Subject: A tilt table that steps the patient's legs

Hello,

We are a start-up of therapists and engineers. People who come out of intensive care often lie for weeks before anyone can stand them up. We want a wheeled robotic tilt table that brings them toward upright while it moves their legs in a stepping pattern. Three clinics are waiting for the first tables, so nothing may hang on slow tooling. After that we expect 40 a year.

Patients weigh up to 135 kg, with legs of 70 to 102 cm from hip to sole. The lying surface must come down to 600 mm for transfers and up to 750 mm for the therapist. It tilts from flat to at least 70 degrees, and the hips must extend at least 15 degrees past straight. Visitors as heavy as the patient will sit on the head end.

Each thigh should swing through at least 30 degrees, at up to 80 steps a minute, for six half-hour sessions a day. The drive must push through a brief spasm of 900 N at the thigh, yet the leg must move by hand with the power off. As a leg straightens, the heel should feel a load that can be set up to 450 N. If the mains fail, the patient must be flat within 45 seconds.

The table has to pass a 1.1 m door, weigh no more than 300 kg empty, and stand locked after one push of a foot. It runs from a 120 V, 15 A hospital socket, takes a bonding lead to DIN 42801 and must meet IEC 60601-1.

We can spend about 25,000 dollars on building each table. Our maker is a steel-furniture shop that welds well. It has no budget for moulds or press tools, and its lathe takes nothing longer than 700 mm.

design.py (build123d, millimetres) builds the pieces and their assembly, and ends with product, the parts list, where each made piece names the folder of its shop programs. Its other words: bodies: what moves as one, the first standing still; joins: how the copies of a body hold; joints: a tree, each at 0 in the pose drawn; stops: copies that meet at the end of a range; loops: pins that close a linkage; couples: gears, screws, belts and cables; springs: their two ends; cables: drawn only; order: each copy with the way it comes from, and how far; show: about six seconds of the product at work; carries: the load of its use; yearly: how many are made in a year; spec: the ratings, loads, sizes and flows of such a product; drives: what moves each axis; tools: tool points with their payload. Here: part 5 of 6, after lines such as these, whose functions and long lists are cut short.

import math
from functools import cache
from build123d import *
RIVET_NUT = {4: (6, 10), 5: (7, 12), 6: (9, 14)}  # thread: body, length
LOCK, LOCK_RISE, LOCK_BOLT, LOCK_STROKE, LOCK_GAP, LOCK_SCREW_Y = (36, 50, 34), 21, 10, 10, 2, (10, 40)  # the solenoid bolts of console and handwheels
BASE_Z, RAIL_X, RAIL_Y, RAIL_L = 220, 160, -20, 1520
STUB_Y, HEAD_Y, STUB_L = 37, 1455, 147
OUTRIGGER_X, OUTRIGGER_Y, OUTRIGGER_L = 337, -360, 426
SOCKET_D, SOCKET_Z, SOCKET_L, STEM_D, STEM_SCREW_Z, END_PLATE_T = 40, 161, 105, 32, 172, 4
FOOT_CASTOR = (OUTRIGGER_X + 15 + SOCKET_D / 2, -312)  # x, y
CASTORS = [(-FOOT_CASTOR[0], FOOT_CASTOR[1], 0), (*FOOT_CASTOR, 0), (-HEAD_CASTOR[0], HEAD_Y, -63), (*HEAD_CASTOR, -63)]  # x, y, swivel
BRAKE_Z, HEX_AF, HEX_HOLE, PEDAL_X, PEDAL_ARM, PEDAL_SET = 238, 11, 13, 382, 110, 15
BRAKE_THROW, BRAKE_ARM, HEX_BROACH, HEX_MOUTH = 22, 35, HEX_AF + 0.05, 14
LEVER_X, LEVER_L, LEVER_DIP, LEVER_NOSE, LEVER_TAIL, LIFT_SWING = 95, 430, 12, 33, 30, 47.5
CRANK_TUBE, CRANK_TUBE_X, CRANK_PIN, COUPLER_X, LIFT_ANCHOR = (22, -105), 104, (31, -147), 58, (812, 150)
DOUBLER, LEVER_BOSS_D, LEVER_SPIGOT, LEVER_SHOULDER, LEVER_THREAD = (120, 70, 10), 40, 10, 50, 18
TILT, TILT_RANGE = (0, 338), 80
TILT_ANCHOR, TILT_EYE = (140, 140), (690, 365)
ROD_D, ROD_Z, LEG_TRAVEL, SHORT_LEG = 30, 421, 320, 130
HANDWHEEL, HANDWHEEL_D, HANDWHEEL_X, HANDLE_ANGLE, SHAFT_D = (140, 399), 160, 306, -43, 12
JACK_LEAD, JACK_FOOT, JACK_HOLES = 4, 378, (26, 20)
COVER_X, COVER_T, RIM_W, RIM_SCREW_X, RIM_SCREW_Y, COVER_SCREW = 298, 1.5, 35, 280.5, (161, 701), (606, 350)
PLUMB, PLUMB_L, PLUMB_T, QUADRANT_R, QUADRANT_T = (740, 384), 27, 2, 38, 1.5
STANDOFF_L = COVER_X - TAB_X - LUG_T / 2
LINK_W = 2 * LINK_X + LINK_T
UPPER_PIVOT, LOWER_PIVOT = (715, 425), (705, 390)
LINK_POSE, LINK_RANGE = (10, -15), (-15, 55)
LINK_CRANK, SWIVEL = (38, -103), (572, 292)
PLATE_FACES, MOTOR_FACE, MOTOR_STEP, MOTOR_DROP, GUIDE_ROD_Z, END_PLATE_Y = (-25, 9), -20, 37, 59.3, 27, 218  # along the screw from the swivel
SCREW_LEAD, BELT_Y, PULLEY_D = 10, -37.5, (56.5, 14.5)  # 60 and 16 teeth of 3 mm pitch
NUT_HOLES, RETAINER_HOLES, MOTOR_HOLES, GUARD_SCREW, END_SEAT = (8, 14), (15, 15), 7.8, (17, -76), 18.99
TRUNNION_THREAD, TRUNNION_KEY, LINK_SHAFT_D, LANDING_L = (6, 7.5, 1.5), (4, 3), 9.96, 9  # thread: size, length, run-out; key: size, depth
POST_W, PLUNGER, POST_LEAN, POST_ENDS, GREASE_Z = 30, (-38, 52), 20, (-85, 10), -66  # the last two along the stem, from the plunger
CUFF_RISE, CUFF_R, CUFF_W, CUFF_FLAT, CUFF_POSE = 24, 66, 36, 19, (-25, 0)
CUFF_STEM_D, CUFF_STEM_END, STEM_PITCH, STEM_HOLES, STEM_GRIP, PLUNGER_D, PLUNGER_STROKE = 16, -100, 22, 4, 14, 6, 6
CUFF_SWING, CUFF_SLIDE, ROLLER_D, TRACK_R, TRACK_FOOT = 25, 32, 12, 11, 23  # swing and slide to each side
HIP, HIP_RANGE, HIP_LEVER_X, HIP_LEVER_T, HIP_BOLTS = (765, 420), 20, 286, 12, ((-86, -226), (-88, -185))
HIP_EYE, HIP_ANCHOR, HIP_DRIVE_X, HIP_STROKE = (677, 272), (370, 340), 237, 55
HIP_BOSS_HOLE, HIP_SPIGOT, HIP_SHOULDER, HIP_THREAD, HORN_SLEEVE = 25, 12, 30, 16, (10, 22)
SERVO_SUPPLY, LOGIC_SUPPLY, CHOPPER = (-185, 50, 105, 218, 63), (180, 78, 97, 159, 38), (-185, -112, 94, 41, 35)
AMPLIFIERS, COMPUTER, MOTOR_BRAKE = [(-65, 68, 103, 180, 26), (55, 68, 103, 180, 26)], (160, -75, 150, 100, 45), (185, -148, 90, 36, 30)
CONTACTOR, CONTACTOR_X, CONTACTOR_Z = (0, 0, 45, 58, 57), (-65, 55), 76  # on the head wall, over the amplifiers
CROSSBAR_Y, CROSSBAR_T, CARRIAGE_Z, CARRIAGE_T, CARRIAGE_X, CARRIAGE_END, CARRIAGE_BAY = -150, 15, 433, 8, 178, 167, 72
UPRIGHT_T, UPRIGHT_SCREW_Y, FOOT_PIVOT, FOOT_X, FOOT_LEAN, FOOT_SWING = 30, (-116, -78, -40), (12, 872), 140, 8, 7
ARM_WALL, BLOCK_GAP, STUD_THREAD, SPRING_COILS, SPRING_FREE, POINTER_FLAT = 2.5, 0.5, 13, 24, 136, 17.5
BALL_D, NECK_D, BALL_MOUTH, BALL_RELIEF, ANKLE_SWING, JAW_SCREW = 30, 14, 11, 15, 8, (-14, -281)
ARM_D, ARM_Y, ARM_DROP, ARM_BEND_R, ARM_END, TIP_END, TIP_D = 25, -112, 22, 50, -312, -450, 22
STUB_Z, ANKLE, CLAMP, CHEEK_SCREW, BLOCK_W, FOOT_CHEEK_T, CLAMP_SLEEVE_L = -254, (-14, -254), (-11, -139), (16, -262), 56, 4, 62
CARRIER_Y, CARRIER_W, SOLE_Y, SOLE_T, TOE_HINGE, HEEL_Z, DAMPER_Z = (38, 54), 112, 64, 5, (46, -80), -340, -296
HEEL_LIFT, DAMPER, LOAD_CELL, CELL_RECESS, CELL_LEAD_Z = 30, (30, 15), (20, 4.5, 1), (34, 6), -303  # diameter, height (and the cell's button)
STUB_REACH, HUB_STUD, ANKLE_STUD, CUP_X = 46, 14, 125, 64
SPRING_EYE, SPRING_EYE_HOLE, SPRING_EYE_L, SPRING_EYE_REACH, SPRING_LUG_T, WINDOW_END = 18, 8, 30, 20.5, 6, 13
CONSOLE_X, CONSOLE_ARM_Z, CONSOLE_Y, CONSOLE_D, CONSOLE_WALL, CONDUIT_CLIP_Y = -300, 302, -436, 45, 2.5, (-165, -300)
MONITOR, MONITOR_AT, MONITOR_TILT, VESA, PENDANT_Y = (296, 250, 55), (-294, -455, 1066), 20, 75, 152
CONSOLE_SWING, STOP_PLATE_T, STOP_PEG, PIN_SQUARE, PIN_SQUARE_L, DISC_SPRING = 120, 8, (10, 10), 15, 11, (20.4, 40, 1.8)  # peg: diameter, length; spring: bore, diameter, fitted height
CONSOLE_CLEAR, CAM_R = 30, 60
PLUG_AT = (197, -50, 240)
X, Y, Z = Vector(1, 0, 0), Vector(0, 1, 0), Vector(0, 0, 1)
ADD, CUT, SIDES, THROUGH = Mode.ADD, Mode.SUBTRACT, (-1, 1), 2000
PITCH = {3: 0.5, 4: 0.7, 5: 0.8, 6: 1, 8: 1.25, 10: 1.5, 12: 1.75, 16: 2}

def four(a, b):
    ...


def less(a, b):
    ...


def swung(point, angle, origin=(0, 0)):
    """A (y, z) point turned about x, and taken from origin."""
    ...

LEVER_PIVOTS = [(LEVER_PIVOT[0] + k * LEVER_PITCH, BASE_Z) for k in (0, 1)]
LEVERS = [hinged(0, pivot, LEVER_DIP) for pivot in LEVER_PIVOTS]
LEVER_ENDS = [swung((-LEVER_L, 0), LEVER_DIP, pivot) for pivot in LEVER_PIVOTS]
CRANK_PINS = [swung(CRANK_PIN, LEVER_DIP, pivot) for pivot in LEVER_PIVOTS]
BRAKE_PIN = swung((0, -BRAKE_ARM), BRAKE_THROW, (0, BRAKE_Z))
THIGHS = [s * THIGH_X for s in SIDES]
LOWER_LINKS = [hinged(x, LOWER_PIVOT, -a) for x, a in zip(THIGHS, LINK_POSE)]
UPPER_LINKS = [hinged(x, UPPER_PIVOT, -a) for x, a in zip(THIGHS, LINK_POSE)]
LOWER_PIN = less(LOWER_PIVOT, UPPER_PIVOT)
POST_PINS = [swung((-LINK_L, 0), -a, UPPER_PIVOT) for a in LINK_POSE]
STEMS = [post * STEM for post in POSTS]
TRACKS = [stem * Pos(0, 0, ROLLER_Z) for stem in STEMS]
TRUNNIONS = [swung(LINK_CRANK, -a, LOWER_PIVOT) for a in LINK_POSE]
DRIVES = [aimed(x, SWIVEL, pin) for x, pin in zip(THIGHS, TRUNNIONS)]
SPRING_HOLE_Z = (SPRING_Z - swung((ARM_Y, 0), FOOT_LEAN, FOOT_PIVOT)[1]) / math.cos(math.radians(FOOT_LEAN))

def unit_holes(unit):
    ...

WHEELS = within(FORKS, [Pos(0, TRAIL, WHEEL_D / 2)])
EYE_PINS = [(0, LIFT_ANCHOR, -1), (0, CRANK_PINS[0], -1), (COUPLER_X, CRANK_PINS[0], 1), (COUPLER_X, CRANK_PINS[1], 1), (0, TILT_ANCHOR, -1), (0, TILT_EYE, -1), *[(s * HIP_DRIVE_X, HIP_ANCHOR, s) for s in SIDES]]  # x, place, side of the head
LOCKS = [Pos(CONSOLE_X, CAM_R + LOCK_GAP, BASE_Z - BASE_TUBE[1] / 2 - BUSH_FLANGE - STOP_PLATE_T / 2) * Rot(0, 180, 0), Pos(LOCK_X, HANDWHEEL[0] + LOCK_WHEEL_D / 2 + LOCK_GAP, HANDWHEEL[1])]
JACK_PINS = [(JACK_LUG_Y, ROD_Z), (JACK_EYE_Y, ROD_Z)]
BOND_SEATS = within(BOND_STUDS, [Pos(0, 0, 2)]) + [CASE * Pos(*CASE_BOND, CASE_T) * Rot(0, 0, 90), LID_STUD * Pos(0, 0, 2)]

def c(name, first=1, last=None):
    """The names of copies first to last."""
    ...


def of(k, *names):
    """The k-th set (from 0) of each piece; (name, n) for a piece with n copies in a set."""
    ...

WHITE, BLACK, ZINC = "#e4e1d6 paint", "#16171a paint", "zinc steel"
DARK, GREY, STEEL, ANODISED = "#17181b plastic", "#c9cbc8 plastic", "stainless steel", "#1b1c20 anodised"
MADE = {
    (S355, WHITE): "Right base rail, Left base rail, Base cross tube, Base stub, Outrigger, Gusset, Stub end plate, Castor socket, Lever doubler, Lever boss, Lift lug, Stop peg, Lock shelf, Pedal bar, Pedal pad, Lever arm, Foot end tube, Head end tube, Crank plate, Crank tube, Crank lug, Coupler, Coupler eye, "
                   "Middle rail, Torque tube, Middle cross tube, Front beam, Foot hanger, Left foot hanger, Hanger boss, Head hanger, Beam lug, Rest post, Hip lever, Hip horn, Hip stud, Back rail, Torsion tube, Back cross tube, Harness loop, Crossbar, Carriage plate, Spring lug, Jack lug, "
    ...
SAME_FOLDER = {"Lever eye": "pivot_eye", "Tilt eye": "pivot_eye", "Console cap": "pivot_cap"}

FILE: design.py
# The screws of the pivots, the thigh drives and the foot unit are set in medium thread-locker
STANDARD = {
    "ISO4762 M3x8": "Potentiometer screw, Board screw", "ISO4762 M4x16": "Guide rod screw, Nut screw, Sensor box screw", "ISO4762 M4x35": "Leg switch screw", "ISO4762 M5x16": "Inlet screw", "ISO4762 M6x12": "Castor screw, Pedal screw", "ISO4762 M6x16": "Pad screw",
    "ISO4762 M6x20": "Jack bolt, Lock screw, Ratchet screw", "ISO4762 M8x40": "Jaw screw", "ISO4762 M10x30": "Upright screw, Rod screw",
    "ISO7380 M3x8": "Switch screw, Guard screw", "ISO7380 M3x10": "Motor screw", "ISO7380 M4x8": "Unit screw, Contactor screw, Lid screw", "ISO7380 M4x10": "Switch rail screw", "ISO7380 M4x12": "Retainer screw, Monitor screw", "ISO7380 M4x16": "Pointer screw",
    "ISO7380 M5x6": "Post screw", "ISO7380 M5x12": "Cheek screw, Conduit screw", "ISO7380 M5x25": "Clamp screw", "ISO7380 M6x12": "Cover screw, Rim screw", "ISO7380 M6x16": "Calf screw, Case screw, Spine screw",
    "ISO7380 M6x20": "Supply screw, Guide screw, Deck screw, Buckle screw", "ISO7380 M6x25": "Buffer screw", "ISO7380 M8x16": "Anchor screw", "ISO7380 M8x35": "Horn screw",
    "ISO10642 M4x8": "Cup screw", "ISO10642 M6x16": "Damper screw", "ISO10642 M8x20": "Cap screw, Arm cap screw, Console screw, Rod stop screw", "ISO10642 M8x30": "Carrier screw, Tilt axle screw",
    "ISO4026 M3x5": "Motor pulley set screw", "ISO4026 M4x5": "Stub set screw", "ISO4026 M4x6": "Hub set screw", "ISO4026 M4x8": "Screw pulley set screw", "ISO4026 M8x16": "Axle set screw",
    "ISO4032 M4": "Pointer nut", "ISO4032 M8": "Ankle nut", "ISO4035 M10x0.75": "Lock nut", "ISO10511 M3": "Plumb nut", "ISO7040 M6": "Bonding nut", "ISO7040 M8": "Horn nut",
    "ISO7089 M5": "Clamp washer", "CLINCH M4": "Lid nut", "CLINCH M6": "Rim nut", "STANDOFF M3x10": "Board standoff", "STUD M6x12": "Case stud", "DIN6799 9": "Eye clip, Hip clip", "DIN6799 8": "Link clip, Jack clip", "DIN6799 6": "Cuff clip",
    "RIVET 4x5": "Cuff rivet", "RIVET 4x5.5": "Band rivet", "RIVET 4x6": "Strap rivet", "BEARING 626": "End bearing, End bearing ring",
}


def thread(male, d, start, way, length, pitch=None):
    return {"male": male, "d": d, "pitch": pitch or PITCH[d], "from": list(start), "to": list(Vector(start) + way * length)}


def bought(name, finish, grams, material="steel", threads=(), **more):
    return {"bought": name, "finish": finish, "material": material, "grams": grams, **({"threads": list(threads)} if threads else {}), **more}


def bush(size, grams):
    return bought(f"polymer plain bearing {size}", "#55565a plastic", grams, "acetal (POM)")


def grooved_pin(d, length):
    return bought(f"grooved pin DIN 1473 {d} x {length}", ZINC, round(0.006 * d * d * length))


def rivet_nut(d):
    return bought(f"blind rivet nut M{d}, flush, knurled", ZINC, round(d ** 3 / 60, 1), threads=[thread(False, d, (0, 0, 0), -Z, RIVET_NUT[d][1])])


def case_unit(name, finish, grams, unit):
    return bought(name, finish, grams, "aluminium", [thread(False, 4, (x, y, 0), Z, 8) for x, y in unit_holes(unit)])


CASTOR, JACK = "twin-wheel castor 125 mm with central lock, 32 mm stem, 150 kg", "lead screw jack Tr16x4 with 1:1 helical gearbox and eye end, self-locking, 5 kN"
LIFT_UNIT, TILT_UNIT = (f"linear actuator 24 V 10000 N, stroke {stroke}, with brake, limit switches, Hall position sensor and hand-crank socket" for stroke in (120, 290))
HIP_UNIT, MOTOR = "linear actuator 24 V 3500 N, stroke 55, self-locking, with limit switches and Hall position sensor", "DC motor 48 V 150 W, 40 x 71, ironless rotor, with 500 line encoder"
BALL_SCREW, POT, SCREEN_UNIT = "ball screw 12 x 10 with machined ends and flanged nut", "flat potentiometer 5 k, knurled 6 mm shaft", "touch monitor 12 inch 24 V 20 W"
BOLT, INDEX_PIN = "solenoid bolt 24 V 5 W, 10 mm, spring-locked, 3 kN across, with position switch", "cam-action indexing plunger M10, 6 mm pin, with rest position"
STOP, WHEEL = "latching emergency stop pendant, four positive-opening normally closed contacts, with coiled lead", "disc handwheel 160 mm, bore 12, with fold-away handle"
UNITS = {
    "Earth stud": bought("potential equalisation weld stud DIN 42801", ZINC, 10),
    "Base plug": bought("tube plug 80 x 30", DARK, 9, "HDPE"), "Back plug": bought("tube plug 40 x 40", DARK, 6, "HDPE"),
    **{name: bought("tube plug 50 x 30", "#e4e1d6 plastic", 6, "HDPE") for name in ("Lever plug", "Middle plug")}, "Beam plug": bought("tube plug 70 x 30", "#e4e1d6 plastic", 8, "HDPE"), "Cross plug": bought("tube plug 40 x 40", "#e4e1d6 plastic", 6, "HDPE"),
    "Crank cap": bought("tube cap 34 x 6", "#e4e1d6 plastic", 3, "HDPE"),
    **{name: bush("20 x 23 x 12.5, flanged", 3) for name in ("Gusset bush", "Lever bush", "End tube bush", "Tilt bush", "Hip bush", "Arm bush")},
    "Coupler bush": bush("12 x 14 x 25", 2), "Cheek bush": bush("10 x 12 x 8, flanged", 1), "Shaft bush": bush("12 x 14 x 5, flanged", 1),
    "Post bush": bush("10 x 12 x 30", 2), "Cuff roller": bush("8 x 12 x 30", 3), "Cuff felt": bought("felt washer 8 x 20 x 2", "#303136 plastic", 0.2, "felt"), "Guide bush": bush("8 x 10 x 24", 1), "Trunnion bush": bush("10 x 12 x 6", 1),
    **{name: bought("set of shim rings DIN 988 20 x 28, 2 thick as drawn", "steel", 5) for name in ("Lever shim", "Hanger shim", "Hip shim")},
    "Eye shim": bought("set of shim rings DIN 988 12 x 18, 1.5 thick as drawn", "steel", 2),
    "Horn sleeve": bought("light spring pin ISO 13337 10 x 22", "blackened steel", 4, "spring steel"), "Leg switch spacer": bought("spacer 4.3 x 10 x 20", "aluminium", 3, "aluminium"),
    "Rest pad": bought("polyurethane buffer 30 x 10, 90 Shore A, M8", DARK, 20, "TPU", [thread(True, 8, (0, 0, 0), -Z, 10)]),
    "Castor stem": bought(CASTOR, "#e4e1d6 plastic", 480, threads=[thread(False, 6, (0, s * STEM_D / 2, STEM_SCREW_Z), Y * -s, 12) for s in SIDES]),
    "Castor cam": bought(CASTOR, ZINC, 30), "Castor fork": bought(CASTOR, "#e4e1d6 plastic", 480, "PA6"), "Castor wheel": bought(CASTOR, "#c3c8ca plastic", 300, "PA6"), "Castor tyre": bought(CASTOR, "#3c3e40 plastic", 45, "TPU"),
    "Dome cap": bought("push-on dome cap 24 for 11 mm hexagon", "chrome", 6), "Small dome cap": bought("push-on dome cap 17 for 11 mm hexagon", "chrome", 4),
    "Pedal spacer": bought("spacer 13 x 18 x 12.5", GREY, 2, "PA6"), **{name: bought("ISO 7093 washer M6", ZINC, 3) for name in ("Pedal washer", "Buffer washer", "Buckle washer", "Deck washer")},
    "Brake pin": grooved_pin(6, 22), "Hub pin": grooved_pin(4, 24), "Handwheel pin": grooved_pin(4, 36), "Lock wheel pin": grooved_pin(4, 35), "Cuff peg": grooved_pin(4, POST_W), "Tip pin": grooved_pin(5, 24), "Rest pin": grooved_pin(6, 50),
    "Supply nut": rivet_nut(6), "Deck nut": rivet_nut(6), "Buckle nut": rivet_nut(6), "Spine nut": rivet_nut(6), "Case nut": rivet_nut(6), "Inlet nut": rivet_nut(5), "Sensor box nut": rivet_nut(4), "Leg switch nut": rivet_nut(4),
    "Bonding stud": bought("weld stud M6 x 12", "steel", 4, threads=[thread(True, 6, (0, 0, 12), -Z, 10)]),
    "Plumb stud": bought("weld stud M3 x 10", "steel", 1, threads=[thread(True, 3, (0, 0, 10), -Z, 8)]), "Plumb bush": bought("brass spacer 3.1 x 4 x 2.4", "brass", 0.1, "brass"),
    "Lock solenoid": bought(BOLT, DARK, 190, "aluminium", [thread(False, 6, (0, y, -LOCK_RISE), Z, 14) for y in LOCK_SCREW_Y]), "Lock bolt": bought(BOLT, STEEL, 25),
    "Earth lock washer": bought("serrated lock washer DIN 6798 A 6.4", ZINC, 0.3), "Bonding lug": bought("crimp ring lug M6 for 2.5 mm2", ZINC, 2, "copper"),
    "Transformer": bought("medical isolating transformer 120 V 1000 VA, toroidal, cased, with thermal cut-out", GREY, 8500),
    "Control box": bought("programmable actuator control box 120 V to 24 V 360 W, four channels with position feedback, switch inputs, two solenoid outputs, RS-232, battery charger", GREY, 2400, "ABS V0"),
    "Battery": bought("back-up battery 24 V 2.9 Ah, sealed lead-acid, cased, with fuse", GREY, 2400, "ABS V0"),
    "Contactor box": bought("contactor box, two 24 V four-pole 16 A contactors in series, with mirror contacts and a battery-backed coil supply 120 V to 24 V 10 W", GREY, 750, "ABS V0"),
    "Inlet box": bought("mains box 120 V 10 A: cord grip, two-pole switch with an auxiliary contact, fuses and filter", "#6a6c6e plastic", 350, "ABS V0"),
    "Lever screw": bought("hexagon-head shoulder bolt 20 x 50, M16, class 10.9", ZINC, 220, threads=[thread(True, 16, (0, 0, -LEVER_SHOULDER), -Z, LEVER_THREAD)]),
    "Hip screw": bought("low-head shoulder screw 20 x 30, M16", STEEL, 130, threads=[thread(True, 16, (0, 0, -HIP_SHOULDER), -Z, HIP_THREAD)]),
    "Swivel screw": bought("shoulder screw ISO 7379 10 x 10, M8", ZINC, 20, threads=[thread(True, 8, (0, 0, -10), -Z, 13)]),
    "Toe screw": bought("shoulder screw 8 x 6, M6", STEEL, 10, threads=[thread(True, 6, (0, 0, -6), -Z, 11)]),
    "Console disc spring": bought("disc spring DIN 2093 B 40, free height 2.65, 2600 N as fitted", "blackened steel", 11, "spring steel"),
    "Lift actuator": bought(LIFT_UNIT, GREY, 3600), "Lift actuator rod": bought(LIFT_UNIT, STEEL, 700),
    "Tilt actuator": bought(TILT_UNIT, GREY, 4100), "Tilt actuator rod": bought(TILT_UNIT, STEEL, 1000),
    "Hip actuator": bought(HIP_UNIT, GREY, 1100), "Hip actuator rod": bought(HIP_UNIT, STEEL, 250),
    "Cover standoff": bought("hexagon standoff M6 x 40, male and female", ZINC, 25, threads=[thread(True, 6, (0, 0, 0), -Z, 8), thread(False, 6, (0, 0, STANDOFF_L), -Z, 14)]),
    "Jack housing": bought(JACK, "aluminium", 650, "aluminium", [thread(False, 6, (x, y, JACK_FOOT - HANDWHEEL[1]), Z, 14) for x, y in four(*JACK_HOLES)]),
    "Jack hub": bought(JACK, "steel", 170), "Jack screw": bought(JACK, "blackened steel", 580),
    **{name: bought(WHEEL, "#1a1d24 plastic", 420, "PA6-GF30") for name in ("Handwheel", "Folded handwheel")}, "Handwheel ring": bought(WHEEL, "aluminium", 35, "aluminium"),
    "Buckle": bought("side-release buckle socket 40 mm with screw tab", DARK, 18, "acetal (POM)"), "Harness anchor": bought("forged steel eye plate, 10 kN, for two M8", "blackened steel", 140),
    "Potentiometer": bought(POT, DARK, 14, "PBT-GF30"), "Potentiometer rotor": bought(POT, GREY, 2, "PBT-GF30"),
    "Plunger body": bought(INDEX_PIN, STEEL, 50, "stainless steel 304", [thread(True, 10, (0, 0, 0), -Z, 6.5)]), "Plunger pin": bought(INDEX_PIN, STEEL, 45, "stainless steel 304"),
    "Spring eye": bought("eye bolt DIN 444 B M8 x 30", ZINC, 20, threads=[thread(True, 8, (0, -SPRING_EYE_L, 0), Y, 21)]),
    "Thrust bearing": bought("angular contact ball bearing 7200, sealed", "steel", 21), "Thrust bearing ring": bought("angular contact ball bearing 7200, sealed", "steel", 9),
    "End buffer": bought("rubber buffer sleeve 8 x 14 x 44", "black rubber", 6, "rubber NBR"), "Landing buffer": bought("rubber buffer sleeve 8 x 16 x 9", "black rubber", 2, "rubber NBR"),
    "Ball screw": bought(BALL_SCREW, "steel", 210, threads=[thread(True, 10, (0, PLATE_FACES[0] - 6, 0), Y, 6, 0.75)]), "Ball nut": bought(BALL_SCREW, "steel", 110),
    "Screw pulley": bought("timing pulley 3MGT, 60 teeth, bore 8", "aluminium", 95, "aluminium", [thread(False, 4, (0, 13, 10), -Y, 9)]),
    "Motor pulley": bought("timing pulley 3MGT, 16 teeth, bore 6", "aluminium", 7, "aluminium", [thread(False, 3, (0, 7.5, 8.5), -Y, 4.5)]),
    "Belt": bought("toothed belt 240-3MGT-9", "black rubber", 6, "rubber CR"),
    "Motor": bought(MOTOR, "#2a2b2e paint", 390, threads=[thread(False, 3, (x, 0, z), Y, 5.5) for x, z in four(MOTOR_HOLES, MOTOR_HOLES)]),
    "Motor rotor": bought(MOTOR, "steel", 90), "Encoder": bought(MOTOR, DARK, 20, "PBT-GF30"),
    "Leg switch": bought("inductive proximity sensor 24 V, 8 mm range", DARK, 35, "PBT-GF30"), "Limit switch": bought("flat inductive limit switch 24 V", "#d9a400 plastic", 5, "PBT-GF30"),
    "Tee nut": bought("tee nut M6 x 9", ZINC, 4, threads=[thread(False, 6, (0, 0, 1.2), -Z, 10.2)]),
    "Servo supply": case_unit("medical power supply 120 V to 48 V 1000 W", "aluminium", 1570, SERVO_SUPPLY), "Logic supply": case_unit("medical power supply 120 V to 24 V 100 W", "aluminium", 560, LOGIC_SUPPLY),
    "Brake chopper": case_unit("shunt regulator 56 V 300 W peak with braking resistor", "aluminium", 120, CHOPPER), "Servo amplifier": case_unit("DC servo amplifier 70 V 10 A, 20 A peak", ANODISED, 400, AMPLIFIERS[0]),
    "Panel computer": case_unit("fanless computer 24 V 25 W", ANODISED, 850, COMPUTER), "Motor brake relay": case_unit("relay module 24 V, two normally closed 20 A contacts with 4.7 ohm braking resistors", "aluminium", 150, MOTOR_BRAKE),
    "Drive contactor": bought("contactor 24 V 2 W coil, 60 V 25 A DC, with mirror contact", GREY, 220, "PA6-GF30 V0", [thread(False, 4, (x, y, 0), Z, 8) for x, y in unit_holes(CONTACTOR)]),
    "Gland": {"bought": "GLAND M16"}, "Gland nut": bought("gland lock nut M16 x 1.5", GREY, 2, "PA6", [thread(False, 16, (0, 0, 0), Z, 5, 1.5)]),
    "Hub lever": bought("adjustable clamping lever M8 x 14", DARK, 70, "zinc", [thread(True, 8, (0, 0, 0), -Z, HUB_STUD)]),
    "Ankle lever": bought("adjustable clamping lever M8 x 125", DARK, 115, "zinc", [thread(True, 8, (0, 0, -ANKLE_STUD), Z, 30)]),
    "Heel damper": bought("rubber-metal buffer 30 x 15 with M6 thread", "black rubber", 35, "steel", [thread(False, 6, (0, 0, 0), -Z, 8)]),
    "Load cell": bought("button load cell 20 x 5.5, 900 N, 5 V, amplified", STEEL, 8, "stainless steel 304"),
    "Ratchet strap": bought("ladder strap 18 mm with ratchet buckle", "#303136 plastic", 20, "PA6"),
    "Monitor": bought(SCREEN_UNIT, "#1c1f28 plastic", 2300, "PC-ABS V0", [thread(False, 4, (x, y, -MONITOR[2]), Z, 10) for x, y in four(VESA / 2, VESA / 2)]),
    "Monitor glass": bought(SCREEN_UNIT, "#55595a plastic", 400, "glass"), "Monitor gasket": bought(SCREEN_UNIT, "black rubber", 10, "silicone"),
    "Stop pendant": bought(STOP, "#dcdcd6 plastic", 110, "ABS"), "Stop collar": bought(STOP, "#e8b400 plastic", 10, "ABS"), "Stop button": bought(STOP, "#c8202c plastic", 10, "ABS"),
    "Coiled lead": bought("coiled cord 8 x 0.14 mm2", "#a9adad plastic", 50, "TPU", flexible=True),
    "Hand control": bought("hand control, seven two-contact buttons, with clip and coiled lead", "#bdb7a2 plastic", 150, "ABS"),
    "Sensor box": bought("sensor distribution box, five ports", DARK, 60, "PBT-GF30"), "Mains plug": bought("mains plug 125 V 15 A with earth, NEMA 5-15P, hospital grade", "#c3c9cc plastic", 60, "PC"),
    "Conduit clip": bought("conduit clip for 21 mm corrugated tube", DARK, 8, "PA6"), "Grommet": bought("rubber grommet for a 24 mm hole", "black rubber", 2, "rubber EPDM"),
}
PIECES = {name: {"folder": SAME_FOLDER.get(name, name.lower().replace(" ", "_")), "material": material, "finish": finish} for (material, finish), names in MADE.items() for name in names.split(", ")}
PIECES |= {name: {"bought": size, "finish": ZINC} for size, names in STANDARD.items() for name in names.split(", ")} | UNITS
PIECES["Ankle stud"]["threads"] = [thread(True, 12, (0, 0, -16), Z, STUD_THREAD)]
PIECES["Arm stub"]["threads"] = [thread(False, 12, (0, STUB_REACH - 4, 0), -Y, 16)]
PIECES["Trunnion pin"]["threads"] = [thread(True, TRUNNION_THREAD[0], (0, 0, (LINK_W - POST_W) / 2 + TRUNNION_THREAD[1]), -Z, TRUNNION_THREAD[1] - TRUNNION_THREAD[2])]
PIECES["Nut block"]["threads"] = [thread(False, TRUNNION_THREAD[0], (s * (POST_W / 2 - TRUNNION_THREAD[2]), 0, 0), X * -s, 7) for s in SIDES]
PIECES["Arm tip"]["threads"] = [thread(False, 8, Vector(0, *swung((-TIP_D / 2, 0), -FOOT_LEAN, (0, SPRING_HOLE_Z - ARM_END))), Vector(0, *swung((1, 0), -FOOT_LEAN)), TIP_D)]

HANDS, BOND = ("right", "left"), ("Bonding stud", "Earth lock washer", "Bonding lug", "Bonding nut")
BODIES = {
    "base": [],
    "foot lever": of(0, ("Lever arm", 2), ("Lever eye", 2), "Foot end tube", ("Crank plate", 2), "Crank tube", ("Crank cap", 2), ("Crank lug", 4), ("Lever plug", 2), ("Lever bush", 4), ("End tube bush", 2)) + c("Eye pin", 2, 3) + c("Eye shim", 2, 3) + c("Eye clip", 2, 3),
    "head lever": of(1, ("Lever arm", 2), ("Lever eye", 2), ("Crank plate", 2), "Crank tube", ("Crank cap", 2), ("Lever plug", 2), ("Lever bush", 4), ("End tube bush", 2)) + c("Head end tube") + c("Crank lug", 5, 6) + c("Eye pin", 4) + c("Eye shim", 4) + c("Eye clip", 4),
    "coupler": of(0, "Coupler", ("Coupler eye", 2), ("Coupler bush", 2)), "lift case": c("Lift actuator"), "lift rod": c("Lift actuator rod"), "tilt case": c("Tilt actuator"), "tilt rod": c("Tilt actuator rod"),
    "middle frame": of(0, ("Middle rail", 2), "Torque tube", ("Middle cross tube", 2), "Front beam", "Foot hanger", "Left foot hanger", ("Hanger boss", 4), ("Head hanger", 2), ("Beam lug", 2), ("Middle plug", 4), ("Beam plug", 2), "Foot axle", "Head axle", ("Tilt axle", 2),
                       ("Tilt axle screw", 2), ("Hanger shim", 6), ("Rest post", 2), ("Rest pad", 2), ("Pivot cap", 6), ("Cap screw", 6)) + c("Eye pin", 5) + c("Eye shim", 5) + c("Eye clip", 5) + of(1, *BOND),
    "leg frame": of(0, "Right side rail", "Left side rail", "Front cross tube", ("Cross plug", 2), "Rear cross tube", ("Tilt lug", 2), ("Tilt eye", 2), ("Tilt bush", 4), ("Rear lug", 2), ("Drive cheek", 4), ("Cheek bush", 12), ("Hip boss", 2), ("Hip lug", 4),
                    ("Cover tab", 2), ("Cover standoff", 2), "Jack shelf", "Jack housing", ("Jack bolt", 4), ("Shaft bush", 2), ("Rod guide", 2), ("Floating guide", 2), ("Guide screw", 4), ("Side cover", 2), ("Cover rim", 2), ("Rim nut", 4), ("Cover screw", 2),
                    "Deck", ("Deck nut", 2), ("Deck washer", 6), ("Deck screw", 2), ("Rim screw", 4), "Calf rest", ("Calf screw", 2), ("Buckle", 2), ("Buckle washer", 2), ("Buckle screw", 2), ("Buckle nut", 2), ("Potentiometer", 2), ("Potentiometer screw", 4), ("Hip screw", 2),
                    ("Hip shim", 2), "Spine tube", "Spine nut", "Spine screw", ("Sensor box", 2), ("Sensor box screw", 4), ("Sensor box nut", 4), "Leg switch", ("Leg switch nut", 2), ("Leg switch spacer", 2), ("Leg switch screw", 2),
                    "Tilt scale", "Plumb stud", "Plumb bush", "Plumb nut") + of(1, "Lock solenoid", ("Lock screw", 2)) + c("Eye pin", 6, 8) + c("Eye shim", 6, 8) + c("Eye clip", 6, 8) + of(2, *BOND),
    "handwheels": of(0, "Cross shaft", "Jack hub", "Hub pin", "Lock wheel", "Lock wheel pin", "Handwheel", "Folded handwheel", ("Handwheel ring", 2), ("Handwheel pin", 2)),
    "back": of(0, ("Hip lever", 2), ("Hip bush", 2), ("Hip horn", 2), ("Horn sleeve", 4), ("Horn screw", 4), ("Horn nut", 4), ("Hip stud", 2), ("Hip clip", 2), ("Back rail", 2), "Torsion tube", ("Back cross tube", 3), "Head bracket", ("Back plug", 2), "Pad board", ("Tee nut", 6),
               ("Pad foam", 2), "Top foam", "Pad cover", ("Pad screw", 6), "Electronics case", ("Case screw", 4), "Servo supply", "Logic supply", "Brake chopper", ("Servo amplifier", 2), "Panel computer", "Motor brake relay", ("Unit screw", 14),
               "Controller board", ("Board standoff", 6), ("Board screw", 6), ("Gland", 8), ("Gland nut", 8), "Cable bar", "Cable clamp", ("Clamp washer", 3), ("Clamp screw", 3),
               ("Case nut", 4), "Case stud", "Case lid", ("Lid nut", 4), ("Lid screw", 4), ("Drive contactor", 2), ("Contactor screw", 4), "Harness anchor", ("Anchor screw", 2), ("Harness loop", 2)) + of(3, *BOND) + of(4, *BOND) + of(5, *BOND[1:]),
    "carriage": of(0, "Crossbar", "Carriage plate", ("Spring lug", 2), "Jack lug", ("Length rod", 2), ("Rod stop", 2), ("Rod stop screw", 2), ("Length scale", 2), ("Load scale", 2), ("Rod screw", 2), ("Load pointer", 2), ("Pointer screw", 2), ("Pointer nut", 2), ("Arm buffer", 2),
                   ("Buffer washer", 4), ("Buffer screw", 4), "Upright", ("Upright screw", 3), "Foot pivot axle", "Axle set screw", ("Arm cap", 2), ("Arm cap screw", 2), ("Load spring", 2)),
    "jack screw": c("Jack screw"), "jack links": of(0, ("Jack link", 2), ("Jack pin", 2), ("Jack clip", 2)),
    "console": of(0, "Console arm", "Console pin", "Console stop", "Console disc spring", "Console cap", "Console screw", "Console post", "Monitor plate", "Monitor", "Monitor glass", "Monitor gasket", ("Monitor screw", 4),
                  "Stop pendant", "Stop collar", "Stop button", "Grommet", "Coiled lead", "Hand control", ("Conduit clip", 2), ("Conduit screw", 2)),
    "plug": c("Mains plug"), "tilt pointer": c("Tilt pointer"), "console bolt": c("Lock bolt"), "handwheel bolt": c("Lock bolt", 2),
    "pedal": of(0, "Pedal shaft", ("Brake lever", 2), ("Brake pin", 2), ("Pedal spacer", 2), ("Pedal bar", 2), ("Pedal pad", 4), ("Pedal washer", 2), ("Pedal screw", 2)) + c("Castor cam", 3, 4),
}
JOINTS, LOOPS, COUPLES, JOINS, STOPS, DRIVE_LIST = [], [], [], [], [], []


def joint(name, kind, on_body, moves, point, axis, limits=None, x=0, **more):
    JOINTS.append({"name": name, "type": kind, "on": on_body, "moves": moves, "at": [x, *point], "axis": list(axis), **({"range": list(limits)} if limits else {}), **more})


def loop(a, b, point, x=0):
    LOOPS.append({"between": [a, b], "at": [x, *point], "axis": [1, 0, 0]})


def actuator(name, on_body, pushes, anchor, eye, x=0):
    """A case that swings on its rear eye, and a rod whose eye closes the loop."""
    joint(f"{name} swing", "hinge", on_body, f"{name} case", anchor, X, x=x)
    joint(f"{name} stroke", "slide", f"{name} case", f"{name} rod", eye, Vector(0, *less(eye, anchor)).normalized(), x=x)
    loop(f"{name} rod", pushes, eye, x)


def join(kind, firsts, seconds):
    """Joins copies pair by pair; the shorter list is spread evenly over the longer."""
    n = max(len(firsts), len(seconds))
    JOINS.extend([firsts[k * len(firsts) // n], seconds[k * len(seconds) // n], kind] for k in range(n))


def pair(name, first=1):
    return c(name, first, first + 1)


# Interlocks. The control box reads lift, tilt and hip from the actuators' Hall sensors, and holds each rule from both sides:
#   tilt goes past 35 degrees only with the lift at 36 degrees (260 up) or more, and the lift then goes no lower: the foot unit stays 120 off the floor at any leg length
#   the hip extends only from 30 degrees of tilt, where the case clears the base; on the way down the box closes the hip before the tilt goes under that
#   lift and tilt rise only while the console's bolt is out, behind the cam, with the console swung out by 30 degrees or more; the box draws it only with the table flat and right down
#   for legs under 83 cm the leg switch ends the tilt at 72 degrees, before the crossbar meets the foot lever
#   past 60 degrees the handwheels' bolt is let out, so the legs cannot be wound shorter there. Both bolts lock by their springs when the power is off
LIFT_CLEAR, HIP_CLEAR = 36, 30
CONSOLE_OUT = {"console": CONSOLE_CLEAR, "console bolt": LOCK_STROKE}
joint("lift", "hinge", "base", "foot lever", LEVER_PIVOTS[0], -X, (0, LIFT_SWING), after=CONSOLE_OUT)
joint("head lever", "hinge", "base", "head lever", LEVER_PIVOTS[1], -X)
joint("lever end", "hinge", "foot lever", "middle frame", LEVER_ENDS[0], X)
joint("coupler", "hinge", "foot lever", "coupler", CRANK_PINS[0], X, x=COUPLER_X)
loop("head lever", "middle frame", LEVER_ENDS[1])
loop("coupler", "head lever", CRANK_PINS[1], COUPLER_X)
actuator("lift", "base", "foot lever", LIFT_ANCHOR, CRANK_PINS[0])
joint("tilt", "hinge", "middle frame", "leg frame", TILT, X, (0, TILT_RANGE), after=CONSOLE_OUT | {"lift": LIFT_CLEAR, "handwheel": SHORT_LEG / JACK_LEAD * 360, "handwheel bolt": LOCK_STROKE})
actuator("tilt", "leg frame", "middle frame", TILT_EYE, TILT_ANCHOR)
joint("hip extension", "hinge", "leg frame", "back", HIP, -X, (0, HIP_RANGE), after=CONSOLE_OUT | {"tilt": HIP_CLEAR})
joint("handwheel", "hinge", "leg frame", "handwheels", HANDWHEEL, X, (0, LEG_TRAVEL / JACK_LEAD * 360), holds_by=["Jack hub-1", "Jack housing-1"])
joint("leg length", "slide", "leg frame", "jack screw", JACK_PINS[1], -Y, (0, LEG_TRAVEL), holds_by=["Jack screw-1", "Jack housing-1"])
joint("jack links", "hinge", "jack screw", "jack links", JACK_PINS[1], X)
joint("carriage", "slide", "leg frame", "carriage", (CROSSBAR_Y, ROD_Z), -Y)
loop("jack links", "carriage", JACK_PINS[0])
joint("brake pedal", "hinge", "base", "pedal", (HEAD_Y, BRAKE_Z), -X, (0, 2 * BRAKE_THROW), holds_by=["Castor cam-3", "Castor stem-3"])
joint("stowed plug", "ball", "middle frame", "plug", PLUG_AT[1:], Z, x=PLUG_AT[0], slack=True)  # it hangs on its cord
joint("console", "hinge", "base", "console", (0, BASE_Z), -Z, (0, CONSOLE_SWING), CONSOLE_X, holds_by=["Console stop-1", "Gusset bush-3"])
joint("tilt pointer", "hinge", "leg frame", "tilt pointer", PLUMB, -X, x=-COVER_X)
for k, (name, on_body, first_move) in enumerate((("console bolt", "base", {"after": {"console": CONSOLE_CLEAR}}), ("handwheel bolt", "leg frame", {}))):
    joint(name, "slide", on_body, name, tuple(LOCKS[k].position)[1:], -Y, (0, LOCK_STROKE), LOCKS[k].position.X, **first_move)
    DRIVE_LIST.append({"joint": name, "by": of(k, "Lock solenoid", "Lock bolt"), "rated": 8, "peak": 15, "speed": 200, "brake": False})
STOPS.append({"joint": "tilt", "at": 0, "between": ["Back cross tube-3", "Rest pad-1"]})
STOPS += [{"joint": "console", "at": v, "between": ["Console stop-1", "Stop peg-1"]} for v in (0, CONSOLE_SWING)]
COUPLES.append({"follows": "leg length", "drive": "handwheel", "ratio": JACK_LEAD / 360, "between": ["Jack screw-1", "Jack hub-1"], "unit": True})
STOPS += [{"joint": "leg length", "at": v, "between": ["Jack screw-1", "Jack housing-1"]} for v in (0, LEG_TRAVEL)]
STOPS += [{"joint": "brake pedal", "at": v, "between": ["Castor cam-3", "Castor stem-3"]} for v in (0, 2 * BRAKE_THROW)]

DRIVE_LIST += [  # these three run only while a button of the hand control is held
    {"joint": "lift", "by": ["Lift actuator-1", "Lift actuator rod-1"], "rated": 1400, "peak": 1500, "speed": 1.5, "brake": True},
    {"joint": "tilt", "by": ["Tilt actuator-1", "Tilt actuator rod-1"], "rated": 2360, "peak": 2400, "speed": 3, "brake": True},
    {"joint": "hip extension", "by": ["Hip actuator-1", "Hip actuator rod-1"], "rated": 800, "peak": 860, "speed": 2, "brake": True},  # both actuators together on their shortest arm, kept in step by their Hall sensors
]

for k, (x, y, swivel) in enumerate(CASTORS):
    BODIES[f"castor {k + 1}"], BODIES[f"wheel {k + 1}"] = of(k, "Castor fork"), of(k, "Castor wheel", ("Castor tyre", 2))
    joint(f"castor swivel {k + 1}", "hinge", "base", f"castor {k + 1}", (y, 150), Z, x=x)
    joint(f"wheel {k + 1}", "hinge", f"castor {k + 1}", f"wheel {k + 1}", tuple(WHEELS[k].position)[1:], (*swung((1, 0), swivel), 0), x=WHEELS[k].position.X)

for k, (hand, s) in enumerate(zip(HANDS, SIDES)):
    x, way = THIGHS[k], Vector(0, *less(TRUNNIONS[k], SWIVEL)).normalized()
    BODIES |= {
        f"{hand} hip case": of(k, "Hip actuator"), f"{hand} hip rod": of(k, "Hip actuator rod"),
        f"{hand} lower link": of(k, ("Lower link plate", 2), "Link hub", "Link shaft", "Hub set screw", "Potentiometer rotor", ("Trunnion bush", 2)) + of(2 * k, "Link pin", "Link clip"),
        f"{hand} upper link": of(k, ("Upper link plate", 2)) + of(k + 2, "Link hub", "Link shaft", "Hub set screw") + of(2 * k + 1, "Link pin", "Link clip"),
        f"{hand} post": of(k, "Thigh post", ("Post bush", 2), "Plunger body", "Post screw"), f"{hand} plunger": of(k, "Plunger pin"),
        f"{hand} stem": of(k, "Cuff stem", "Cuff track", "Cuff peg"),
        f"{hand} cuff": of(k, "Cuff bracket", "Cuff roller", ("Cuff felt", 2), "Cuff pin", "Cuff clip", "Cuff band", ("Cuff ring", 2), "Cuff strap", "Cuff tab", "Cuff loop", ("Cuff rivet", 2), ("Band rivet", 2)),
        f"{hand} drive": of(k, "Baseplate", ("Swivel screw", 2), ("Thrust bearing", 2), "Bearing retainer", ("Retainer screw", 4), ("Guide rod", 2), ("Guide rod screw", 4), ("End buffer", 2), ("Landing buffer", 2), "End plate", "End bearing", "Motor", "Encoder",
                            ("Motor screw", 4), "Belt", "Belt guard", ("Guard screw", 2), "Switch rail", ("Switch rail screw", 2), ("Limit switch", 2), ("Switch screw", 2)),
        f"{hand} screw": of(k, "Ball screw", ("Thrust bearing ring", 2), "End bearing ring", "Lock nut", "Screw pulley", "Screw pulley set screw"),
        f"{hand} rotor": of(k, "Motor rotor", "Motor pulley", "Motor pulley set screw"),
        f"{hand} nut": of(k, "Ball nut", "Nut block", ("Nut screw", 4), ("Guide bush", 2), ("Trunnion pin", 2)),
        f"{hand} foot": of(k, "Arm sleeve", ("Arm bush", 2), "Arm hub", "Hub boss", "Hub lever", "Foot arm", "Arm tip", "Tip pin", "Rest pin", "Arm stub", "Stub set screw", "Ankle stud", "Spring eye"),
        f"{hand} carrier": of(k, "Foot block", "Foot jaw", "Jaw screw", ("Foot cheek", 2), ("Cheek screw", 2), "Clamp sleeve", "Ankle lever", "Ankle nut", "Foot carrier", ("Carrier screw", 2), "Load cell", ("Toe screw", 2), "Ratchet strap", "Ratchet screw"),
        f"{hand} sole": of(k, "Sole", "Heel damper", "Heel cup", "Damper screw", ("Cup screw", 2), ("Foot strap", 2), ("Foot tab", 2), ("Strap rivet", 8)),
        f"{hand} long link": of(k, "Long brake link"), f"{hand} short link": of(k, "Short brake link"),
        f"{hand} stub shaft": of(k, "Stub shaft", "Dome cap", "Small dome cap") + of(k + 2, "Brake lever", "Brake pin") + of(k + 4, "Brake lever", "Brake pin"),
        f"{hand} castor shaft": of(k, "Castor shaft", "Castor cam") + of(k + 2, "Dome cap", "Small dome cap") + of(k + 6, "Brake lever", "Brake pin"),
    }
    actuator(f"{hand} hip", "leg frame", "back", HIP_ANCHOR, HIP_EYE, s * HIP_DRIVE_X)
    joint(f"{hand} thigh", "hinge", "leg frame", f"{hand} lower link", LOWER_PIVOT, -X, [a - LINK_POSE[k] for a in LINK_RANGE], x)
    joint(f"{hand} upper link", "hinge", "leg frame", f"{hand} upper link", UPPER_PIVOT, -X, x=x)
    joint(f"{hand} post", "hinge", f"{hand} lower link", f"{hand} post", swung(LOWER_PIN, 0, POST_PINS[k]), X, x=x)
    loop(f"{hand} post", f"{hand} upper link", POST_PINS[k], x)
    plunger, roller, swings = tuple(STEMS[k].position)[1:], tuple(TRACKS[k].position)[1:], [s * CUFF_SWING - POST_LEAN - CUFF_POSE[k] for s in SIDES]
    joint(f"{hand} plunger", "slide", f"{hand} post", f"{hand} plunger", plunger, -X, (0, PLUNGER_STROKE), x, holds_by=of(k, "Plunger pin", "Plunger body"))
    joint(f"{hand} stem", "slide", f"{hand} post", f"{hand} stem", plunger, (0, *swung((0, 1), -POST_LEAN)), (0, (STEM_HOLES - 1) * STEM_PITCH), x,
          after={f"{hand} plunger": PLUNGER_STROKE}, holds_by=of(k, "Plunger pin", "Cuff stem"), comes_out=True)
    joint(f"{hand} cuff", "turn-slide", f"{hand} stem", f"{hand} cuff", roller, (0, *swung((-1, 0), -POST_LEAN)), x=x, about=[1, 0, 0],
          range={"slide": [-CUFF_SLIDE, CUFF_SLIDE], "turn": swings}, holds_by=of(2 * k, "Cuff felt") + of(k, "Cuff track"))  # in use the thigh moves it
    STOPS += [{"joint": f"{hand} cuff.turn", "at": v, "between": of(k, "Cuff bracket", "Cuff track")} for v in swings]
    STOPS += [{"joint": f"{hand} cuff.slide", "at": v, "between": of(k, "Cuff roller", "Cuff track")} for v in (-CUFF_SLIDE, CUFF_SLIDE)]
    joint(f"{hand} drive swivel", "hinge", "leg frame", f"{hand} drive", SWIVEL, X, x=x)
    joint(f"{hand} nut", "slide", f"{hand} drive", f"{hand} nut", TRUNNIONS[k], way, x=x)
    loop(f"{hand} nut", f"{hand} lower link", TRUNNIONS[k], x)
    joint(f"{hand} ball screw", "hinge", f"{hand} drive", f"{hand} screw", SWIVEL, way, x=x)
    joint(f"{hand} motor", "hinge", f"{hand} drive", f"{hand} rotor", tuple((DRIVES[k] * Pos(0, 0, -MOTOR_DROP)).position)[1:], way, x=x)
    COUPLES.append({"follows": f"{hand} ball screw", "drive": f"{hand} nut", "ratio": -360 / SCREW_LEAD, "between": of(k, "Ball screw", "Ball nut"), "unit": True})
    COUPLES.append({"follows": f"{hand} motor", "drive": f"{hand} ball screw", "between": of(k, "Motor pulley", "Screw pulley"), "belt": f"Belt-{k + 1}"})
    DRIVE_LIST.append({"joint": f"{hand} thigh", "by": of(k, "Motor", "Motor rotor"), "rated": 44, "peak": 231, "speed": 156, "brake": False})  # unpowered, the motor is put across a resistor: a leg sinks at about 35 degrees a second onto the landing buffers
    joint(f"{hand} footplate", "hinge", "carriage", f"{hand} foot", FOOT_PIVOT, -X, (0, FOOT_SWING), s * FOOT_X)  # its hub is set along the sleeve by the hub lever, 6 mm each way
    joint(f"{hand} ankle", "ball", f"{hand} foot", f"{hand} carrier", swung(ANKLE, FOOT_LEAN, FOOT_PIVOT), (0, *swung((1, 0), FOOT_LEAN)), x=s * FOOT_X,
          range={turn: [-ANKLE_SWING, ANKLE_SWING] for turn in ("tilt", "lean", "turn")}, holds_by=of(k, "Ankle stud", "Foot jaw"))
    joint(f"{hand} heel", "hinge", f"{hand} carrier", f"{hand} sole", swung(TOE_HINGE, FOOT_LEAN, FOOT_PIVOT), X, (0, HEEL_LIFT), s * FOOT_X, holds_by="load")  # the heel follows the rising thigh by 130, the arm by 35 more
    STOPS += [{"joint": f"{hand} heel", "at": 0, "between": of(k, "Heel damper", "Load cell")}, {"joint": f"{hand} heel", "at": HEEL_LIFT, "between": of(k, "Sole", "Foot carrier")}]
    STOPS += [{"joint": f"{hand} footplate", "at": 0, "between": of(k, "Rest pin") + c("Carriage plate")}, {"joint": f"{hand} footplate", "at": FOOT_SWING, "between": of(k, "Arm tip", "Arm buffer")}]
    joint(f"{hand} long link", "hinge", "pedal", f"{hand} long link", (HEAD_Y + BRAKE_PIN[0], BRAKE_PIN[1]), X, x=s * RAIL_X)
    joint(f"{hand} stub shaft", "hinge", "base", f"{hand} stub shaft", (STUB_Y, BRAKE_Z), -X, x=s * RAIL_X)
    loop(f"{hand} long link", f"{hand} stub shaft", (STUB_Y + BRAKE_PIN[0], BRAKE_PIN[1]), s * RAIL_X)
    joint(f"{hand} short link", "hinge", f"{hand} stub shaft", f"{hand} short link", (STUB_Y + BRAKE_PIN[0], BRAKE_PIN[1]), X, x=s * OUTRIGGER_X)
    joint(f"{hand} castor shaft", "hinge", "base", f"{hand} castor shaft", (FOOT_CASTOR[1], BRAKE_Z), -X, x=s * OUTRIGGER_X)
    loop(f"{hand} short link", f"{hand} castor shaft", (FOOT_CASTOR[1] + BRAKE_PIN[0], BRAKE_PIN[1]), s * OUTRIGGER_X)

# Welds: MIG fillets on the steel frames, TIG on the stainless links, the studs by stud gun
BASE_RAILS, SIDE_RAILS, FOOT_HANGERS = ["Right base rail-1", "Left base rail-1"], ["Right side rail-1", "Left side rail-1"], ["Foot hanger-1", "Left foot hanger-1"]
for firsts, seconds in [
    (BASE_RAILS, c("Base cross tube")), (BASE_RAILS, c("Base cross tube", 2)), (BASE_RAILS, pair("Base stub")), (BASE_RAILS, pair("Base stub", 3)), (pair("Outrigger"), pair("Base stub")),
    (pair("Gusset"), pair("Outrigger")), (pair("Gusset"), pair("Base stub")), (pair("Stub end plate"), pair("Base stub", 3)), (c("Castor socket", 1, 4), pair("Outrigger") + pair("Stub end plate")),
    (c("Lever doubler", 1, 4), BASE_RAILS * 2), (c("Lever boss", 1, 4), c("Lever doubler", 1, 4)), (c("Lock shelf"), c("Base stub")), (pair("Lift lug"), c("Base cross tube")), (c("Earth stud"), c("Base stub", 2)), (c("Stop peg"), c("Outrigger")),
    (c("Bonding stud", 1, 5), ["Left base rail-1", "Front beam-1", "Front cross tube-1", "Back cross tube-1", "Case lid-1"]), (c("Plumb stud"), c("Side cover")), (c("Pedal pad", 1, 4), pair("Pedal bar")),
    (c("Lever arm", 1, 4), c("Lever eye", 1, 4)), (c("Lever arm", 1, 4), c("Foot end tube") + c("Head end tube")), (c("Lever arm", 1, 4), c("Crank plate", 1, 4)), (c("Crank plate", 1, 4), pair("Crank tube")),
    (c("Crank lug", 1, 4), c("Crank tube")), (pair("Crank lug", 5), c("Crank tube", 2)), (pair("Coupler eye"), c("Coupler")),
    (pair("Middle rail") * 3, c("Torque tube") + pair("Middle cross tube")), (c("Front beam"), c("Torque tube")), (FOOT_HANGERS, pair("Middle rail")), (c("Hanger boss", 1, 4), FOOT_HANGERS * 2),
    (pair("Head hanger"), c("Middle cross tube")), (pair("Beam lug"), c("Front beam")), (pair("Beam lug"), c("Torque tube")), (pair("Rest post"), pair("Middle rail")),
    (SIDE_RAILS, c("Front cross tube")), (SIDE_RAILS, c("Rear cross tube")), (pair("Tilt lug"), c("Front cross tube")), (pair("Tilt lug"), pair("Tilt eye")), (pair("Rear lug") + c("Spine tube"), c("Rear cross tube")),
    (c("Drive cheek", 1, 4), c("Rear cross tube")), (pair("Hip boss"), SIDE_RAILS), (c("Hip lug", 1, 4), SIDE_RAILS), (pair("Cover tab"), SIDE_RAILS), (c("Jack shelf"), c("Front cross tube")), (pair("Side cover"), pair("Cover rim")),
    (c("Lower link plate", 1, 4), pair("Link hub")), (c("Upper link plate", 1, 4), pair("Link hub", 3)),
    (pair("Back rail"), c("Torsion tube")), (pair("Back rail"), c("Cable bar")), (pair("Back rail") * 3, c("Back cross tube", 1, 3)), (pair("Hip lever") + pair("Harness loop"), pair("Back rail") * 2), (c("Head bracket"), c("Back cross tube", 2)), (pair("Hip stud"), pair("Hip horn")),
    (c("Crossbar"), c("Carriage plate")), (pair("Spring lug"), c("Carriage plate")), (c("Jack lug"), c("Carriage plate")), (pair("Foot arm"), pair("Arm hub")), (pair("Foot arm"), pair("Arm stub")),
    (pair("Hub boss"), pair("Arm hub")), (c("Console arm"), c("Console pin") + c("Console post")), (c("Console post"), c("Monitor plate")),
]:
    join("weld", firsts, seconds)
for firsts, seconds in [
    (c("Base plug", 1, 8), BASE_RAILS * 2 + pair("Outrigger") * 2), (c("Gusset bush", 1, 3), pair("Gusset") + c("Gusset")), (c("Brake pin", 1, 8), c("Brake lever", 1, 8)),
    (c("Dome cap", 1, 4), pair("Stub shaft") + pair("Castor shaft")), (c("Small dome cap", 1, 4), pair("Stub shaft") + pair("Castor shaft")),
    (c("Lever plug", 1, 4), c("Lever arm", 1, 4)), (c("Crank cap", 1, 4), pair("Crank tube")), (c("Lever bush", 1, 8), pair("Lever eye") * 2 + pair("Lever eye", 3) * 2), (c("End tube bush", 1, 4), c("Foot end tube") + c("Head end tube")),
    (c("Middle plug", 1, 4), pair("Middle rail") * 2), (pair("Beam plug") + pair("Cross plug"), c("Front beam") + c("Front cross tube")), (c("Tilt bush", 1, 4), pair("Tilt eye") * 2), (c("Cheek bush", 1, 12), pair("Drive cheek") * 3 + pair("Drive cheek", 3) * 3), (pair("Shaft bush"), SIDE_RAILS),
    (c("Hub pin") + c("Lock wheel pin") + pair("Handwheel pin"), c("Cross shaft")), (c("Rim nut", 1, 4), pair("Cover rim")), (pair("Potentiometer rotor"), pair("Link shaft")), (c("Post bush", 1, 4), pair("Thigh post")),
    (c("Thrust bearing", 1, 4), pair("Baseplate")), (c("Thrust bearing ring", 1, 4), pair("Ball screw")), (pair("End bearing"), pair("End plate")), (pair("End bearing ring"), pair("Ball screw")), (c("End buffer", 1, 4), c("Guide rod", 1, 4)),
    (c("Landing buffer", 1, 4), c("Guide rod", 1, 4)), (pair("Coupler bush"), pair("Coupler eye")), (c("Horn sleeve", 1, 4), pair("Hip horn") * 2),
    (c("Guide bush", 1, 4), pair("Nut block")), (c("Trunnion bush", 1, 4), c("Lower link plate", 1, 4)), (pair("Hip bush"), pair("Hip lever")), (pair("Back plug"), pair("Back rail")),
    (c("Tee nut", 1, 6), c("Pad board")), (c("Board standoff", 1, 6) + c("Case stud") + c("Lid nut", 1, 4), c("Electronics case")), (pair("Cuff peg") * 2, pair("Cuff track") + pair("Cuff stem")),
    (c("Grommet"), c("Console post")), (c("Arm bush", 1, 4), pair("Arm sleeve")), (pair("Tip pin"), pair("Arm tip")), (pair("Rest pin"), pair("Arm tip")),
]:
    join("press", firsts, seconds)
join("crimp", c("Supply nut", 1, 8) + c("Case nut", 1, 4) + c("Spine nut"), c("Left base rail") * 8 + pair("Back rail") * 2 + c("Spine tube"))
join("crimp", pair("Inlet nut") + pair("Deck nut") + pair("Buckle nut") + c("Sensor box nut", 1, 4) + pair("Leg switch nut"), c("Right base rail") * 2 + SIDE_RAILS * 2 + c("Rear cross tube") * 4 + c("Front cross tube") * 2)
join("glue", c("Pad board") + pair("Pad foam") + pair("Length scale"), pair("Pad foam") + c("Top foam") + pair("Length rod"))
join("glue", pair("Load cell") + c("Tilt scale") + pair("Load scale"), pair("Foot carrier") + c("Side cover") + c("Carriage plate") * 2)
join("glue", c("Pad board"), c("Pad cover"))
join("sew", pair("Cuff loop") + pair("Cuff tab"), pair("Cuff strap") * 2)
join("sew", c("Foot strap", 1, 4), c("Foot tab", 1, 4))
join("stake", c("Strap rivet", 1, 16), [copy for k in range(4) for copy in of(k, "Foot tab", "Foot strap") * 2])
join("clamp", pair("Load pointer") + c("Hand control"), pair("Length rod") + c("Console post"))
join("rests", c("Stop pendant") + c("Coiled lead"), c("Monitor plate") + c("Monitor"))


def put(copies, way=Z, travel=60, **more):
    """One step; copies of a step don't touch each other, or are the parts of one bought unit."""
    return [{"put": [copies] if isinstance(copies, str) else copies, "from": [round(v, 5) for v in way], "travel": travel, **more}]


def from_sides(copies, travel=60, sign=1):
    """Right and left copies in turn, each from its own side; sign -1: from the middle."""
    return put(copies[0::2], X * -sign, travel) + put(copies[1::2], X * sign, travel)


def group(name, *steps):
    return [{"group": name, "steps": [step for row in steps for step in row]}]


def first(copy):
    return [{"put": [copy] if isinstance(copy, str) else copy}]


def heading(place, way):
    """A direction of a placed piece, in the product."""
    return (place * Pos(way)).position - place.position


def bond_steps(k):
    """The earth lead's washer, lug and nut go on the k-th stud."""
    return [step for copy in of(k, *BOND[1:]) for step in put(copy, heading(BOND_SEATS[k], Z), 14)]


def base_steps():
    steps = first("Right base rail-1") + put(pair("Base cross tube"), X) + put("Left base rail-1", X) + from_sides(c("Lever doubler", 1, 4), 20, -1) + from_sides(c("Lever boss", 1, 4), 40, -1) + put(pair("Lift lug"), -Y) + from_sides(c("Base stub", 1, 4))
    steps += from_sides(pair("Outrigger")) + put(pair("Gusset"), Z, 100) + from_sides(pair("Stub end plate")) + from_sides(c("Castor socket", 1, 4)) + put("Earth stud-1", Y)
    steps += put("Stop peg-1", -Z, 15) + put("Lock shelf-1", Y, 20) + put("Bonding stud-1", -X, 15) + bond_steps(0) + put(of(0, "Lock solenoid", "Lock bolt"), -Z, 40) + put(pair("Lock screw"), Z, 25)
    for k, s in enumerate(SIDES):
        for link, ends, length in (("Long brake link", (0, 2), RAIL_L), ("Short brake link", (4, 6), OUTRIGGER_L)):
            levers, pins = ([f"{name}-{n + k + 1}" for n in ends] for name in ("Brake lever", "Brake pin"))
            steps += group(f"{HANDS[k]} {link.lower()}", first(of(k, link)), put(levers, X * s), put(pins, X * s)) + put(f"@{HANDS[k]} {link.lower()}", -Y, length + 20)
    for k in range(4):
        steps += put(of(k, "Castor stem", "Castor cam", "Castor fork", "Castor wheel", ("Castor tyre", 2)), -Z, 120)
    steps += put(c("Castor screw", 1, 8)[0::2], -Y, 20) + put(c("Castor screw", 1, 8)[1::2], Y, 20)
    steps += put("Pedal shaft-1", -X, 800) + from_sides(pair("Stub shaft") + pair("Castor shaft"), 240) + from_sides(c("Dome cap", 1, 4)) + from_sides(c("Small dome cap", 1, 4), 20, -1) + from_sides(pair("Pedal spacer"))
    for k, s in enumerate(SIDES):
        steps += group(f"{HANDS[k]} pedal", first(of(k, "Pedal bar")), put(of(k, ("Pedal pad", 2)), X * s)) + put(f"@{HANDS[k]} pedal", X * s)
    steps += from_sides(pair("Pedal washer")) + from_sides(pair("Pedal screw")) + put(pair("Base plug") + pair("Base plug", 5), -Y, 20) + put(pair("Base plug", 3) + pair("Base plug", 7), Y, 20)
    steps += put(pair("Gusset bush")) + put("Gusset bush-3", -Z) + put(c("Supply nut", 1, 8), X, 20)
    return steps + put(pair("Inlet nut"), -Z, 20) + put("Inlet box-1", -Z) + put(pair("Inlet screw"), -Z, 85)


def pin_steps(*numbers):
    """An eye pin goes in from the side of its head, and its clip is pushed on from the foot end; at the hip actuators the shim comes in round the lugs."""
    steps = []
    for n in numbers:
        x, place, s = EYE_PINS[n - 1]
        steps += put(f"Eye pin-{n}", X * s, 50)
        steps += [{"put": [f"Eye shim-{n}"], "path": [[-7 * s, 0, 0], [0, -60, 0], [150 * s, 0, 0]]}] if place == HIP_ANCHOR else put(f"Eye shim-{n}", X * -s, 8)
        steps += put(f"Eye clip-{n}", -Y, 20)
    return steps


def lift_steps():
    steps = []
    for k, (name, tube, lugs) in enumerate((("foot lever", "Foot end tube-1", c("Crank lug", 1, 4)), ("head lever", "Head end tube-1", pair("Crank lug", 5)))):
        steps += group(name, first(of(k, "Crank tube")), put(lugs, X, 140), from_sides(of(k, ("Crank plate", 2))), put(of(k, ("Lever arm", 2))), from_sides(of(k, ("Lever eye", 2))), put(tube, X, 320),
                       from_sides(pair("Lever bush", 4 * k + 1) + of(k, ("End tube bush", 2), ("Crank cap", 2)), 20), from_sides(pair("Lever bush", 4 * k + 3), 20, -1), put(of(k, ("Lever plug", 2)), heading(LEVERS[k], -Y), 20))
        steps += put(f"@{name}", -Z, 250) + put(of(k, ("Lever shim", 2)), Z, 40) + from_sides(of(k, ("Lever screw", 2)), 70, -1)
    steps += group("coupler", first("Coupler-1"), put("Coupler eye-1", -Y, 20), put("Coupler eye-2", Y, 20), put(pair("Coupler bush"), X, 30))
    steps += put(["Lift actuator-1", "Lift actuator rod-1"], -Z, 150) + pin_steps(1, 2) + put("@coupler", -Z) + pin_steps(3, 4)
    steps += group("middle frame", first("Torque tube-1"), put("Front beam-1", -Z), put(pair("Beam lug"), Y, 90), from_sides(pair("Middle rail")), put(pair("Middle cross tube")), put(pair("Head hanger"), -Z),
                   from_sides(FOOT_HANGERS), from_sides(c("Hanger boss", 1, 4), 30, -1), put(pair("Rest post")), put("Bonding stud-2", Y, 15), put(pair("Middle plug"), -Y, 20), put(pair("Middle plug", 3), Y, 20),
                   from_sides(pair("Beam plug"), 12), bond_steps(1), put(pair("Rest pad"), Z, 15))
    return steps + put("@middle frame", Z, 300) + put(c("Hanger shim", 1, 4), -Z, 40) + put(["Foot axle-1", "Head axle-1"], -X, 460) + from_sides(c("Pivot cap", 1, 4), 20) + from_sides(c("Cap screw", 1, 4), 25)


def drive_steps(k):
    """One thigh drive, built on the bench."""
    along, up, (right, left) = heading(DRIVES[k], Y), heading(DRIVES[k], Z), of(k, ("Guide rod", 2))
    steps = group(f"{HANDS[k]} nut block", first(of(k, "Nut block")), put(of(k, ("Guide bush", 2)), -along, 30), put(of(k, "Ball screw", "Ball nut"), -along, 260), put(of(k, ("Nut screw", 4)), -along, 20))
    steps += group(f"{HANDS[k]} end plate", first(of(k, "End plate")), put(of(k, "End bearing", "End bearing ring"), along, 20))
    return steps + group(
        f"{HANDS[k]} drive", first(of(k, "Baseplate")), put(of(2 * k + 1, "Thrust bearing", "Thrust bearing ring"), -along, 30), put(of(2 * k, "Thrust bearing", "Thrust bearing ring"), -along, 30),
        put([right, left], along, 20), put(pair("Guide rod screw", 4 * k + 1), -along, 40), put(of(k, "Bearing retainer"), -along, 10), put(of(k, ("Retainer screw", 4)), -along, 20), put(of(k, ("End buffer", 2)), along, 230),
        put(f"@{HANDS[k]} nut block", along, 290), put(of(k, ("Landing buffer", 2)), along, 15), put(f"@{HANDS[k]} end plate", along, 30), put(pair("Guide rod screw", 4 * k + 3), along, 20), put(of(k, "Lock nut"), -along, 40),
        put(of(k, "Motor", "Motor rotor", "Encoder"), along, 30), put(of(k, ("Motor screw", 4)), -along, 30), put(of(k, "Screw pulley", "Motor pulley"), -along, 30), put(of(k, "Screw pulley set screw", "Motor pulley set screw"), up, 12),
        put(of(k, "Belt"), -along, 20), put(of(k, "Belt guard"), -along, 35), put(of(k, ("Guard screw", 2)), -along, 30),
        put(of(k, "Switch rail"), up, 10), put(of(k, ("Switch rail screw", 2), ("Limit switch", 2)), up, 20), put(of(k, ("Switch screw", 2)), up, 20))


def thigh_steps(k):
    """The links, post and drive of one leg go between their cheeks."""
    hand, steps = HANDS[k], drive_steps(k)
    for name, plates, n in (("lower", "Lower link plate", k), ("upper", "Upper link plate", k + 2)):
        steps += group(f"{hand} {name} link", first(of(n, "Link hub")), from_sides(of(k, (plates, 2)), 10), from_sides(of(k, ("Trunnion bush", 2)), 10) if n == k else [])
    steps += group(f"{hand} post", first(of(k, "Thigh post")), put(of(k, ("Post bush", 2)), X, 40), put(of(k, "Plunger body", "Plunger pin"), -X, 20), put(of(k, "Post screw"), -X, 10))
    steps += put(f"@{hand} drive", -Z, 150) + from_sides(of(k, ("Swivel screw", 2)), 26)
    for name, n, place in (("lower", k, LOWER_LINKS[k]), ("upper", k + 2, UPPER_LINKS[k])):
        steps += put(f"@{hand} {name} link", Vector(0, -0.6, 0.8), 200) + put(of(n, "Link shaft"), X * -SIDES[k], 65) + put(of(n, "Hub set screw"), heading(place, Z), 8)
    steps += from_sides(of(k, ("Trunnion pin", 2)), 16) + put(of(k, "Potentiometer", "Potentiometer rotor"), X * -SIDES[k], 12) + put(of(k, ("Potentiometer screw", 2)), X * -SIDES[k], 10)
    return steps + put(f"@{hand} post", Z, 150) + put(of(k, ("Link pin", 2)), X * -SIDES[k], 50) + put(of(k, ("Link clip", 2)), -Y, 20)
